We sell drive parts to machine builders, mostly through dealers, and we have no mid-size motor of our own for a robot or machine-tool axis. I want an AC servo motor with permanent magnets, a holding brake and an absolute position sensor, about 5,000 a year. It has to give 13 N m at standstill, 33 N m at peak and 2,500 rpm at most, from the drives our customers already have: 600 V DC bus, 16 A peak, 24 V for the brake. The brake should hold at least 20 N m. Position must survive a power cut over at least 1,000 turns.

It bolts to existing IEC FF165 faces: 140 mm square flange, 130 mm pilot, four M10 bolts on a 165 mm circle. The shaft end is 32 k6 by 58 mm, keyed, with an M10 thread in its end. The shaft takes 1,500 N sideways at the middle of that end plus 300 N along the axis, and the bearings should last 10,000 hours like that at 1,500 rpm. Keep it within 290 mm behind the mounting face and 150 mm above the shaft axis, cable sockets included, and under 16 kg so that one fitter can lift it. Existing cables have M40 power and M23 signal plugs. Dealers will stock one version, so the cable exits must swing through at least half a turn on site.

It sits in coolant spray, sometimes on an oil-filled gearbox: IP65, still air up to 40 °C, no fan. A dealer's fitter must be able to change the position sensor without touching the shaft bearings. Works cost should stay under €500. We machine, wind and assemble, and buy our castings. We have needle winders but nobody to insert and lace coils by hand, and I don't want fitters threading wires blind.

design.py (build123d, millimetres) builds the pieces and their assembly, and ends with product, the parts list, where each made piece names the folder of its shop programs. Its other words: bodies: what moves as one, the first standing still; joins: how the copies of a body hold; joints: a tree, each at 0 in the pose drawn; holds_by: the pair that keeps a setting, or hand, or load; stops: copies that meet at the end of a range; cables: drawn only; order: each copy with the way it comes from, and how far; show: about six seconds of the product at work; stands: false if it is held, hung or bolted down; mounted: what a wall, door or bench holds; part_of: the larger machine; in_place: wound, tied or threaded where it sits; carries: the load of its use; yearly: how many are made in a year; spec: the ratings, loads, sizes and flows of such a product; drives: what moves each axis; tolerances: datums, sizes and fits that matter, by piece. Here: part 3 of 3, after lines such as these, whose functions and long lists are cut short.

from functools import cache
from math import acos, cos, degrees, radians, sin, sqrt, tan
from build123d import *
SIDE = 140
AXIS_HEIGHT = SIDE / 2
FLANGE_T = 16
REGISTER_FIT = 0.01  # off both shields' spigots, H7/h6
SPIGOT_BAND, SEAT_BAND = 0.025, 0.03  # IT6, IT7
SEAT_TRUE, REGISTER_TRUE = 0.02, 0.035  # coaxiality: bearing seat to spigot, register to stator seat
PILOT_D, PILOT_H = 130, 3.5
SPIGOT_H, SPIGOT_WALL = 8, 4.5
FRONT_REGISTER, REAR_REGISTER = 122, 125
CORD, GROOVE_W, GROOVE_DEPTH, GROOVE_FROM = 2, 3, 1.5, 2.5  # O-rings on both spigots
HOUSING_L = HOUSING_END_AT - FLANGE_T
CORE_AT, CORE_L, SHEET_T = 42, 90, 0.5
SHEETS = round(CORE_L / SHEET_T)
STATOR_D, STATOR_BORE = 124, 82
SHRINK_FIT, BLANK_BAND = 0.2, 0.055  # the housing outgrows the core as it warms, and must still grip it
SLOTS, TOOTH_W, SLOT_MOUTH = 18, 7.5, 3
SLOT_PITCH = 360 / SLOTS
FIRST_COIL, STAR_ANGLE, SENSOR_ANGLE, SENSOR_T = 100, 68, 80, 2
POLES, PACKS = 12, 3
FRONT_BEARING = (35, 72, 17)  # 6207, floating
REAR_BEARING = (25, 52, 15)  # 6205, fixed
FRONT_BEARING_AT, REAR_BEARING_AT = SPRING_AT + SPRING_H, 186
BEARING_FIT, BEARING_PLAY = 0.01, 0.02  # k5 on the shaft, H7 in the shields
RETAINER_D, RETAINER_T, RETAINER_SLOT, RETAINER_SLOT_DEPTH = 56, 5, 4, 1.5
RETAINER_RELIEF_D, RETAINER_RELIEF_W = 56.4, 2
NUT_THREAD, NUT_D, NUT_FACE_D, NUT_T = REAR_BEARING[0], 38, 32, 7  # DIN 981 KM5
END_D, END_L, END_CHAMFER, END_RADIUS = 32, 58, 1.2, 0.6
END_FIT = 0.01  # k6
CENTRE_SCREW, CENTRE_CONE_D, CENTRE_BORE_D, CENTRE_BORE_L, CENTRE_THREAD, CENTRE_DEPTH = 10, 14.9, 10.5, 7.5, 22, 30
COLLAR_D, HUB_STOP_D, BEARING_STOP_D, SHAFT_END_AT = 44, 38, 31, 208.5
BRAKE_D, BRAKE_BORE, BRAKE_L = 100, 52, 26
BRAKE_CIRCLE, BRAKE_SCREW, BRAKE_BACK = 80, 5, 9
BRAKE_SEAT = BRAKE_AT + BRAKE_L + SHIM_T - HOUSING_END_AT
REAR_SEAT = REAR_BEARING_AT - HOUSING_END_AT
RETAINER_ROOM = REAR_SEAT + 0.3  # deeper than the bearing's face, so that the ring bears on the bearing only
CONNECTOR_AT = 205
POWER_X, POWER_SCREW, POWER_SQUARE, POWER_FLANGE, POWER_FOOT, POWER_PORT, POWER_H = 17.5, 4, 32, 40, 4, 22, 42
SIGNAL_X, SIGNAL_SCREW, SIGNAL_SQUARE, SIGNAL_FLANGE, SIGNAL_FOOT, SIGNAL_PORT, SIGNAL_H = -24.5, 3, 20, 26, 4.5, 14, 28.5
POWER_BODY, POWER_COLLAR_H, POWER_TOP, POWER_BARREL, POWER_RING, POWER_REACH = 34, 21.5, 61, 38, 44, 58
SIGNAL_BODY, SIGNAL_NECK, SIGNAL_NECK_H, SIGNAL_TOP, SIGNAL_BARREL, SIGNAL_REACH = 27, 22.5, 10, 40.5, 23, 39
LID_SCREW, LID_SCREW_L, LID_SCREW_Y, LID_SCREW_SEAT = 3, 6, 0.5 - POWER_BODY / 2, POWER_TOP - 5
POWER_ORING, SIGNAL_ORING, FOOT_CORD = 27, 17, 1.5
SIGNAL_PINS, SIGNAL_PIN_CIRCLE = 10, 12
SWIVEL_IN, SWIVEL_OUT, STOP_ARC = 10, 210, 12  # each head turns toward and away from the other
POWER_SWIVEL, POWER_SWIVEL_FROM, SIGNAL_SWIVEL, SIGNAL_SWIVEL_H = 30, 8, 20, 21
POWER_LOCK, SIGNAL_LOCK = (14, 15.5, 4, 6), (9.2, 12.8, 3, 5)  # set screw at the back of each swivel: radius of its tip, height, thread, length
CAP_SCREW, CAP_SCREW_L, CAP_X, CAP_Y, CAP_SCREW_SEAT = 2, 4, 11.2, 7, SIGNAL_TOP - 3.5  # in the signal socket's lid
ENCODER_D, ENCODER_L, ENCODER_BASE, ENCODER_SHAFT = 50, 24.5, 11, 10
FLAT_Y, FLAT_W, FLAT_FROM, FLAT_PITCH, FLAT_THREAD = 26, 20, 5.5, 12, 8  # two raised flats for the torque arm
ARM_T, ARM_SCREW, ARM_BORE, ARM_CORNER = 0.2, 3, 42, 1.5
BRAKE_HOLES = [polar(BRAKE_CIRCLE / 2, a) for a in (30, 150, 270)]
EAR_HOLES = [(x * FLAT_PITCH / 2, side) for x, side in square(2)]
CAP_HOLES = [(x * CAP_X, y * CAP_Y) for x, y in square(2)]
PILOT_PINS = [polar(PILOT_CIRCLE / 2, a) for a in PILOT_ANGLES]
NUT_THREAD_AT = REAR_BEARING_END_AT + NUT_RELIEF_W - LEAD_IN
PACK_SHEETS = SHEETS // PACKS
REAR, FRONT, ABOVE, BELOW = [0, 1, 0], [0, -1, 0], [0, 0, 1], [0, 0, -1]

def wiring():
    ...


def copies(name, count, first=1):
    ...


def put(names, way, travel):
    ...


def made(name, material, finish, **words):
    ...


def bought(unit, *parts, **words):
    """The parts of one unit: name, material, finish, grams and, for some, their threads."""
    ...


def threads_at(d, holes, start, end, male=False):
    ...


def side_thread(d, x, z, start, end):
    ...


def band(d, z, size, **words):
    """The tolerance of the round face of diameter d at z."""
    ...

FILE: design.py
def shield_bands(register, face, way, bearing, bearing_z, *more):
    """A shield stands on its joint face and its spigot h6, and holds its bearing in H7."""
    lands = [band(register - REGISTER_FIT, face + way * z, [REGISTER_FIT - SPIGOT_BAND, REGISTER_FIT]) for z in (SPIGOT_H - GROOVE_FROM / 2, GROOVE_FROM / 2)]
    seat = band(bearing[1] + BEARING_PLAY, bearing_z + bearing[2] / 2, [-BEARING_PLAY, SEAT_BAND - BEARING_PLAY], position=SEAT_TRUE)
    return {"datums": [[(register + SIDE) / 4, 0, face], lands[0]["at"]], "features": [*lands, seat, *more]}


STATOR_SHEETS, POTTINGS = copies("Stator sheet", SHEETS), ["Front potting-1", "Rear potting-1"]
ROTOR_SHEETS, MAGNETS = copies("Rotor sheet", SHEETS), copies("Magnet", POLES * PACKS)
COILS, LINERS, WEDGES = copies("Coil", SLOTS), copies("Slot liner", SLOTS), copies("Slot wedge", SLOTS)
PACK_LISTS = [ROTOR_SHEETS[p * PACK_SHEETS:(p + 1) * PACK_SHEETS] for p in range(PACKS)]
ARMATURE = ["Brake hub-1", "Brake spring-1", "Brake armature-1", *copies("Brake rivet", 6)]
BRAKE_BODY = ["Brake inner pole-1", "Brake outer pole-1", "Brake magnet-1", "Brake coil-1", "Brake socket-1"]
ENCODER = ["Encoder body-1", *copies("Encoder bearing", 2), "Encoder shaft-1", "Code disc-1", "Encoder board-1", "Encoder socket-1", "Encoder cap-1"]
POWER_CONTACTS, SIGNAL_CONTACTS = ["Earth contact-1", *copies("Power contact", 3), *copies("Pilot contact", len(PILOT_PINS))], copies("Signal contact", SIGNAL_PINS)
POWER_HEAD = ["Power elbow-1", "Lid screw-1", "Power insert-1", *POWER_CONTACTS]
SIGNAL_HEAD = ["Signal elbow-1", "Signal swivel O-ring-1", *copies("Signal lid screw", 4), "Signal insert-1", *SIGNAL_CONTACTS]
POWER_SOCKET = "M40 angled swivel power socket with separate flange, 4 + 4 pins, 630 V 36 A"
SIGNAL_SOCKET = "M23 angled swivel signal socket with separate flange, 10 pins, 125 V 7 A"
SWIVELS = [("Power", POWER_X, POWER_COLLAR_H, [-SWIVEL_OUT, SWIVEL_IN]), ("Signal", SIGNAL_X, SIGNAL_NECK_H, [-SWIVEL_IN, SWIVEL_OUT])]
SHAFT_MIDDLE = [0, -END_L / 2, AXIS_HEIGHT]

product = {
    "name": "AC servo motor, 140 mm flange, 13 N m, with holding brake and multiturn encoder",
    "yearly": 5000,
    "pieces": {
        **made("Flange", "aluminium A356", "aluminium"),
        **made("Housing", "aluminium 6063-T6", "black paint"),
        **made("Rear housing", "aluminium A356", "black paint", threads=threads_at(RETAINER_D, [(0, 0)], BRAKE_SEAT, RETAINER_ROOM - RETAINER_RELIEF_W)),
        **made("Cover", "aluminium A380", "black paint"),
        **made("Cover gasket", "rubber NBR", "black rubber"),
        **made("Rating plate", "PET", "grey plastic"),  # self-adhesive
        **made("Stator sheet", "electrical steel M400-50A", "steel"),
        **made("Core pin", "steel C45", "steel"),
        **made("End insulator", "PBT-GF30 V0", "#e6dcc0 plastic"),
        **made("Connection ring", "PBT-GF30 V0", "#e6dcc0 plastic"),
        **made("Slot liner", "PPSU", "#e8d9a8 plastic"),
        **made("Slot wedge", "PPSU", "#e8d9a8 plastic"),
        **made("Shaft", "steel C45", "steel", threads=threads_at(CENTRE_SCREW, [(0, 0)], CENTRE_BORE_L - END_L, CENTRE_THREAD - END_L)
               + threads_at(NUT_THREAD, [(0, 0)], SHAFT_END_AT, NUT_THREAD_AT, male=True)),
        **made("Rotor sheet", "electrical steel M400-50A", "steel"),
        **made("Balance ring", "mild steel S235", "steel"),
        **made("Bearing retainer", "free-cutting steel 11SMnPb30", "steel", threads=threads_at(RETAINER_D, [(0, 0)], 0, RETAINER_T, male=True)),
        **made("Brake shim", "stainless spring steel 301", "stainless steel"),
        **made("Lead guard", "PPSU", "#e8d9a8 plastic"),
        **made("Grommet", "rubber NBR", "black rubber"),
        **made("Torque arm", "stainless spring steel 301", "stainless steel", flexible=True),
        **bought("enamelled copper wire 0.75, class F, 10.2 m for 45 turns, 4.1 A 9.5 W when hot", ("Coil", "copper", "copper", 41)),
        **bought("temperature sensor KTY84-130, sleeved", ("Temperature sensor", "glass", "yellow plastic", 0.1)),
        **bought("crimp splice for enamelled wire, 2 mm2, 600 V 20 A", ("Winding terminal", "brass C260", "tin", 0.3)),
        **bought("filled epoxy casting resin, class F", ("Front potting", "epoxy", "dark grey plastic", 40), ("Rear potting", "epoxy", "dark grey plastic", 55)),
        **bought("keyed latching socket, 3 + 2 ways, 600 V 20 A", ("Stator socket", "PBT-GF30 V0", "white plastic", 2)),
        **bought("keyed latching crimp plug, 3 + 2 ways, 600 V 20 A", ("Stator plug", "PBT-GF30 V0", "orange plastic", 2.5)),
        **bought("keyed latching crimp plug, 2 ways, 250 V 5 A", ("Brake plug", "PBT-GF30 V0", "red plastic", 0.8)),
        **bought("NdFeB segment magnet N42SH 17 x 4 x 30, nickel-plated", ("Magnet", "NdFeB", "nickel", 14)),
        **bought("glass-fibre banding tape 0.3 with epoxy", ("Rotor wrap", "glass fibre", "#d8cf9a plastic", 12)),
        **bought("ball bearing 6207-2RS 35 x 72 x 17", ("Front inner ring", "bearing steel 100Cr6", "steel", 86), ("Front outer ring", "bearing steel 100Cr6", "steel", 204)),
        "Rear inner ring": {"bought": "BEARING 6205"},  # 2RS, greased for life
        "Rear outer ring": {"bought": "BEARING 6205"},
        **bought("wave spring washer 71 x 61 x 0.7, five waves, free height 3.4, 335 N at 2.5", ("Wave spring", "spring steel", "blackened steel", 6), flexible=True),
        **bought("radial shaft seal DIN 3760 A 35 x 52 x 7 FKM", ("Shaft seal", "rubber FKM", "black rubber", 14)),
        **bought("circlip DIN 471 32 x 1.5", ("Hub circlip", "spring steel", "blackened steel", 3.5), flexible=True),
        **bought("shaft nut DIN 981 KM5, M25 x 1.5", ("Shaft nut", "steel C45", "steel", 28, threads_at(NUT_THREAD, [(0, 0)], 0, NUT_T))),
        **bought("parallel key DIN 6885 A 10 x 8 x 45", ("Key", "steel C45", "steel", 27)),
        **bought("parallel key DIN 6885 A 10 x 8 x 18", ("Hub key", "steel C45", "steel", 10)),
        **bought("permanent-magnet holding brake 23 N m, 24 V 19 W, magnet body",
                 ("Brake inner pole", "mild steel S235", "zinc steel", 574, threads_at(BRAKE_SCREW, BRAKE_HOLES, BRAKE_L, BRAKE_L - BRAKE_BACK)),
                 ("Brake outer pole", "mild steel S235", "zinc steel", 210), ("Brake magnet", "NdFeB", "dark grey paint", 39), ("Brake coil", "copper", "copper", 197),
                 ("Brake socket", "PBT-GF30 V0", "white plastic", 0.7)),
        **bought("armature with flat spring and hub for holding brake 23 N m",
                 ("Brake hub", "steel C45", "blackened steel", 271), ("Brake spring", "spring steel", "steel", 19),
                 ("Brake armature", "mild steel S235", "steel", 182), ("Brake rivet", "cold-heading steel C10C", "steel", 0.6)),
        **bought("optical multiturn encoder, 128 sine periods x 4,096 turns, 7 to 12 V 0.6 W, cone 1:3",
                 ("Encoder body", "aluminium 6061-T6", "aluminium", 57,
                  [side_thread(ARM_SCREW, x, (FLAT_FROM + ENCODER_BASE) / 2, side * FLAT_Y, side * (FLAT_Y - FLAT_THREAD)) for x, side in EAR_HOLES]),
                 ("Encoder bearing", "bearing steel 100Cr6", "steel", 2),
                 ("Encoder shaft", "stainless steel 303", "stainless steel", 16), ("Code disc", "glass", "clear", 3), ("Encoder board", "FR4", "green plastic", 8),
                 ("Encoder socket", "PBT-GF30 V0", "white plastic", 0.5), ("Encoder cap", "steel DC01", "zinc steel", 18)),
        **bought("keyed 8-way crimp plug, 2 mm pitch", ("Encoder plug", "PBT-GF30 V0", "blue plastic", 0.7)),
        **bought("crimp ring terminal M4, 1.5 mm2", ("Earth terminal", "copper", "tin", 1)),
        **bought("serrated lock washer DIN 6798 A 4.3", ("Lock washer", "spring steel", "zinc steel", 0.1)),
        **bought(POWER_SOCKET,
                 ("Power base", "zinc", "black paint", 100, [side_thread(POWER_LOCK[2], 0, POWER_LOCK[1], POWER_LOCK[0] + POWER_LOCK[3], POWER_SWIVEL / 2)]),
                 ("Power elbow", "zinc", "black paint", 200, threads_at(LID_SCREW, [(0, LID_SCREW_Y)], LID_SCREW_SEAT, LID_SCREW_SEAT - LID_SCREW_L - 1)),
                 ("Lid screw", "stainless steel 304", "stainless steel", 1, threads_at(LID_SCREW, [(0, 0)], 0, -LID_SCREW_L, male=True)),
                 ("Power insert", "PA6-GF30 V0", "orange plastic", 16), ("Earth contact", "brass C360", "gold", 2.5), ("Power contact", "brass C360", "gold", 2.3),
                 ("Pilot contact", "brass C360", "gold", 0.8), ("Power swivel O-ring", "rubber FKM", "black rubber", 0.3)),
        **bought(SIGNAL_SOCKET,
                 ("Signal base", "zinc", "black paint", 25),
                 ("Signal elbow", "zinc", "black paint", 75, [side_thread(SIGNAL_LOCK[2], 0, SIGNAL_LOCK[1], SIGNAL_LOCK[0] + SIGNAL_LOCK[3], SIGNAL_SWIVEL / 2),
                                                              *threads_at(CAP_SCREW, CAP_HOLES, CAP_SCREW_SEAT, CAP_SCREW_SEAT - CAP_SCREW_L - 1)]),
                 ("Signal lid screw", "stainless steel 304", "stainless steel", 0.3, threads_at(CAP_SCREW, [(0, 0)], 0, -CAP_SCREW_L, male=True)),
                 ("Signal insert", "PA6-GF30 V0", "green plastic", 4), ("Signal contact", "brass C360", "gold", 0.15), ("Signal swivel O-ring", "rubber FKM", "black rubber", 0.2)),
        "Front O-ring": {"bought": f"ORING {FRONT_REGISTER - 2 * GROOVE_DEPTH:g}x{CORD}"},
        "Rear O-ring": {"bought": f"ORING {REAR_REGISTER - 2 * GROOVE_DEPTH:g}x{CORD}"},
        "Power O-ring": {"bought": f"ORING {POWER_ORING}x{FOOT_CORD}"},
        "Signal O-ring": {"bought": f"ORING {SIGNAL_ORING}x{FOOT_CORD}"},
        "Power lock screw": {"bought": "ISO4026 M4x6"},
        "Signal lock screw": {"bought": "ISO4026 M3x5"},
        "Tie screw": {"bought": "ISO4762 M6x20", "finish": "zinc steel"},
        "Brake screw": {"bought": "ISO4762 M5x12"},
        "Cover screw": {"bought": "ISO4762 M4x12"},
        "Encoder screw": {"bought": "ISO4762 M5x35"},
        "Arm screw": {"bought": "ISO7380 M3x6"},
        "Earth screw": {"bought": "ISO7380 M4x8"},
        "Power screw": {"bought": "ISO7380 M4x10", "finish": "black paint"},
        "Signal screw": {"bought": "ISO7380 M3x10", "finish": "black paint"},
    },
    "bodies": {
        "frame": ["Flange-1", "Housing-1", "Rear housing-1"],
        "rotor": ["Shaft-1", "Key-1", "Hub key-1", *copies("Balance ring", 2), *ROTOR_SHEETS, *MAGNETS, "Rotor wrap-1", "Front inner ring-1", "Rear inner ring-1",
                  "Hub circlip-1", "Shaft nut-1", *ARMATURE, "Encoder shaft-1", "Code disc-1", "Encoder screw-1"],
        "power head": POWER_HEAD,
        "signal head": [*SIGNAL_HEAD, "Signal lock screw-1"],
    },
    "joins": [
        # The sheets are coated with bonding varnish and baked into packs
        *[[a, b, "glue"] for stack in (STATOR_SHEETS, *PACK_LISTS) for a, b in zip(stack, stack[1:])],
        *[[sheet, "Housing-1", "press"] for sheet in STATOR_SHEETS],  # shrunk in
        *[[sheet, "Shaft-1", "press"] for sheet in ROTOR_SHEETS],
        # The potting resin bonds the whole winding, and bonds it to the housing; one join each is listed
        ["End insulator-1", STATOR_SHEETS[0], "glue"], ["End insulator-2", STATOR_SHEETS[-1], "glue"],
        *[[strip, "End insulator-2", "glue"] for strip in LINERS],
        *[[strip, name, "glue"] for strip, name in zip(WEDGES, COILS)],
        *[[name, "End insulator-2", "linked"] for name in COILS],
        ["Temperature sensor-1", COILS[round(SENSOR_ANGLE / SLOT_PITCH)], "glue"],
        *[[name, "Housing-1", "glue"] for name in POTTINGS], ["Front potting-1", "End insulator-1", "glue"],
        ["Core pin-1", "Housing-1", "glue"],  # set in epoxy, which seals its hole
        *[[name, "Rear potting-1", "glue"] for name in ("End insulator-2", "Connection ring-1", "Lead guard-1")],
        *[[name, "Connection ring-1", "glue"] for name in copies("Winding terminal", 4)],

        # Each magnet is glued to its whole pack, and the wrap to every magnet; one join each is listed
        *[[name, PACK_LISTS[k // POLES][PACK_SHEETS // 2], "glue"] for k, name in enumerate(MAGNETS)],
        ["Rotor wrap-1", "Magnet-1", "glue"],
        *[[name, "Shaft-1", "press"] for name in ("Balance ring-1", "Balance ring-2", "Front inner ring-1", "Rear inner ring-1", "Key-1", "Hub key-1", "Brake hub-1")],
        ["Shaft seal-1", "Flange-1", "press"],
        ["Stator socket-1", "Lead guard-1", "glue"], ["Grommet-1", "Rear housing-1", "glue"], ["Rating plate-1", "Housing-1", "glue"],
        # Thread locker, of a strength that lets go to a key
        ["Encoder screw-1", "Shaft-1", "glue"], *[[name, "Brake inner pole-1", "glue"] for name in copies("Brake screw", 3)],
        ["Shaft nut-1", "Shaft-1", "glue"], ["Bearing retainer-1", "Rear housing-1", "glue"],
        *[[name, "Encoder body-1", "glue"] for name in copies("Arm screw", 4)], *[[name, "Rear housing-1", "glue"] for name in copies("Arm screw", 4, 5)],
        *[[name, "Housing-1", "glue"] for name in copies("Tie screw", 8)],
        *[[name, "Rear housing-1", "glue"] for screw in ("Power screw", "Signal screw") for name in copies(screw, 4)],
        ["Brake magnet-1", "Brake inner pole-1", "glue"], ["Brake magnet-1", "Brake outer pole-1", "glue"], ["Brake socket-1", "Brake inner pole-1", "glue"],
        *[[f"{name} plug-1", f"{name} socket-1", "press"] for name in ("Stator", "Brake", "Encoder")],
        ["Power insert-1", "Power elbow-1", "press"], ["Signal insert-1", "Signal elbow-1", "press"],
        *[[name, "Power insert-1", "press"] for name in POWER_CONTACTS], *[[name, "Signal insert-1", "press"] for name in SIGNAL_CONTACTS],
    ],
    "joints": [
        {"name": "shaft", "type": "hinge", "on": "frame", "moves": "rotor", "at": [0, FRONT_BEARING_AT + FRONT_BEARING[2] / 2, AXIS_HEIGHT], "axis": REAR},
        # The fitter turns the connectors' heads by hand, and locks each by its set screw
        *[{"name": f"{name.lower()} swivel", "type": "hinge", "on": "frame", "moves": f"{name.lower()} head", "at": [x, CONNECTOR_AT, SIDE + z], "axis": ABOVE,
           "range": swing, "holds_by": [f"{name} lock screw-1", grip]} for (name, x, z, swing), grip in zip(SWIVELS, ("Power elbow-1", "Signal base-1"))],
    ],
    "stops": [{"joint": f"{name.lower()} swivel", "at": end, "between": [f"{name} elbow-1", f"{name} base-1"]} for name, x, z, swing in SWIVELS for end in swing],
    # 270 turns a phase, 1.23 mWb a pole and a winding factor of 0.84 give 3.5 N m/A: 13 N m at 4.1 A when hot, 33 N m at 16 A in saturation
    "drives": [{"joint": "shaft", "by": [STATOR_SHEETS[SHEETS // 2], MAGNETS[POLES]], "rated": 13, "peak": 33, "speed": 15000, "brake": True}],
    # Supply rails, all from the drive in the cabinet, which also holds the fuses and the stop circuit:
    #   inverter on a 600 V bus, 4.1 A, 16 A peak: power contacts U, V, W, leads of 1.5 mm2, stator plug, winding terminals, six coils in series each, star point
    #   earth: earth contact, 1.5 mm2, ring terminal on the rear housing; on to housing and cover by masked joint faces and the cover's serrated washers
    #   brake output 24 V, 0.8 A: pilot contacts 1 and 2, 0.5 mm2, brake plug, brake coil; it drops at a stop, and the brake closes
    #   temperature input, 2 mA: pilot contacts 3 and 4, stator plug, KTY84 on a coil end
    #   encoder input, 7 to 12 V, 60 mA: eight signal contacts (supply, sine, cosine and data pairs), plug on the encoder's board
    "cables": wiring(),
    "order": [
        {"group": "stator", "steps": [
            {"put": STATOR_SHEETS[:1]}, *[put(sheet, REAR, 2) for sheet in STATOR_SHEETS[1:]],
            put("End insulator-1", FRONT, 10), put("End insulator-2", REAR, 10), put(LINERS, REAR, 105),
            {"put": COILS, "in_place": "wound"}, put(WEDGES, REAR, 105), put("Connection ring-1", REAR, 10), put("Temperature sensor-1", REAR, 10),
            put(copies("Winding terminal", 4), REAR, 12), put("Lead guard-1", REAR, 12), put("Stator socket-1", REAR, 8)]},
        # The press's arbor sets each pack's stagger by its relief holes
        *[{"group": f"pack {p + 1}", "steps": [{"put": pack[:1]}, *[put(sheet, REAR, 2) for sheet in pack[1:]], put(MAGNETS[p * POLES:(p + 1) * POLES], REAR, 35)]}
          for p, pack in enumerate(PACK_LISTS)],
        {"group": "rotor", "steps": [
            {"put": ["Shaft-1"]}, put("Balance ring-1", REAR, 170), *[put(f"@pack {p + 1}", REAR, 170) for p in range(PACKS)], put("Balance ring-2", REAR, 80),
            {"put": ["Rotor wrap-1"], "in_place": "wound"},
            put("Hub key-1", BELOW, 40), put(ARMATURE, REAR, 70), put("Hub circlip-1", REAR, 45),
            put(["Front inner ring-1", "Front outer ring-1"], FRONT, 95)]},
        {"group": "shield", "steps": [{"put": ["Flange-1"]}, put("Front O-ring-1", REAR, 20), put("Wave spring-1", REAR, 25)]},
        {"group": "encoder", "steps": [
            {"put": ENCODER}, put("Torque arm-1", FRONT, 25), put(copies("Arm screw", 2), ABOVE, 10), put(copies("Arm screw", 2, 3), BELOW, 10)]},
        # The shim is picked before the brake goes in, from the gauged depth of the clamped bearing and height of the armature
        {"group": "rear end", "steps": [
            {"put": ["Rear housing-1"]}, put(["Rear inner ring-1", "Rear outer ring-1"], FRONT, 40), put("Bearing retainer-1", FRONT, 25),
            put("Brake shim-1", FRONT, 20), put(BRAKE_BODY, FRONT, 30), put(copies("Brake screw", 3), REAR, 55), put("Rear O-ring-1", FRONT, 25),
            put("@rotor", FRONT, 60), put("Shaft nut-1", REAR, 30)]},
        # The housing is warmed to 180 C, which opens it by 0.45; the stator's mandrel is keyed to a slot and pinned loosely to two screw ports
        # A peg through the core pin's hole finds the core's groove, and stays there until the housing has cooled; the pin then takes its place
        {"put": ["Housing-1"]}, put("@stator", REAR, 150), put("Core pin-1", [1, 0, 0], 12), {"put": POTTINGS, "in_place": "poured"},
        put("@shield", FRONT, 30), put(copies("Tie screw", 4), FRONT, 35),
        # The rotor goes in held at both ends against the magnets' pull: a mandrel in its centre hole runs in a bush in the seal's bore,
        # and the rear housing rides on the fixture's columns. The stator's socket passes through the window; no lead is threaded
        put("@rear end", REAR, 240), put(copies("Tie screw", 4, 5), REAR, 65), put("Shaft seal-1", FRONT, 75), put("Grommet-1", REAR, 50),
        put(["Power O-ring-1", "Signal O-ring-1"], ABOVE, 10), put(["Power base-1", "Power swivel O-ring-1"], ABOVE, 15), put("Signal base-1", ABOVE, 30),
        put(copies("Power screw", 4) + copies("Signal screw", 4), ABOVE, 35),
        # Each head comes with its leads crimped; their plugs and the earth terminal pass through the base's bore
        put(POWER_HEAD, ABOVE, 20), put(SIGNAL_HEAD, ABOVE, 60), put(["Power lock screw-1", "Signal lock screw-1"], REAR, 10),
        put("Stator plug-1", REAR, 45), put("Brake plug-1", REAR, 45),
        put("Earth terminal-1", REAR, 35), put("Lock washer-1", REAR, 35), put("Earth screw-1", REAR, 45),
        put("@encoder", REAR, 35), put("Encoder screw-1", REAR, 50), put(copies("Arm screw", 4, 5), REAR, 45),
        {"put": ["Encoder plug-1"], "path": [[0, 0, 8], [0, 15, 0]]},
        put("Cover gasket-1", REAR, 15), put("Cover-1", REAR, 20), put(copies("Lock washer", 4, 2), REAR, 15), put(copies("Cover screw", 4), REAR, 25),
        put("Rating plate-1", [1, 0, 0], 10), put("Key-1", BELOW, 15),
    ],
    "tolerances": {
        "Flange": shield_bands(FRONT_REGISTER, FLANGE_T, 1, FRONT_BEARING, FRONT_BEARING_AT, band(PILOT_D, -PILOT_H / 2, [-0.011, 0.014])),  # pilot j6
        "Rear housing": shield_bands(REAR_REGISTER, 0, -1, REAR_BEARING, REAR_SEAT),
        "Housing": {"datums": [[(REAR_REGISTER + SIDE) / 4, 0, HOUSING_L], [STATOR_D / 2, 0, HOUSING_L / 2]],
                    "features": [band(STATOR_D, HOUSING_L / 2, "H7"), band(FRONT_REGISTER, SPIGOT_H, "H7", position=REGISTER_TRUE),
                                 band(REAR_REGISTER, HOUSING_L - SPIGOT_H, "H7", position=REGISTER_TRUE)]},
        "Stator sheet": {"features": [band(STATOR_D + SHRINK_FIT, SHEET_T / 2, [-BLANK_BAND, BLANK_BAND])]},
        "Shaft": {"features": [band(END_D + END_FIT, -END_L / 2, "js6")]},
    },
    "show": [{"move": {"shaft": 180}, "seconds": 1}, {"move": {"shaft": 90}, "seconds": 0.7}, {"move": {"shaft": 1260}, "seconds": 2.3},
             {"move": {"shaft": 0}, "seconds": 2}],
    "stands": False,
    "mounted": ["Flange-1"],
    "part_of": "axis of a robot or machine tool",
    "carries": [{"on": ["Shaft-1"], "newtons": 1500}],
    "spec": {
        "size": [SIDE, END_L + POWER_REACH + CONNECTOR_AT, SIDE + POWER_H + POWER_RING / 2],
        "grams": 14500,  # with brake
        "ip": 65,
        "volts": 600,
        "watts": 2000,
        "mates": [["Flange-1", "PCD 165"], ["Shaft-1", "M10"]],
        "loads": [{"on": "Shaft-1", "newtons": 1500, "way": BELOW, "at": SHAFT_MIDDLE}, {"on": "Shaft-1", "newtons": 300, "way": REAR}, {"joint": "shaft", "newton_metres": 33}],
    },
}
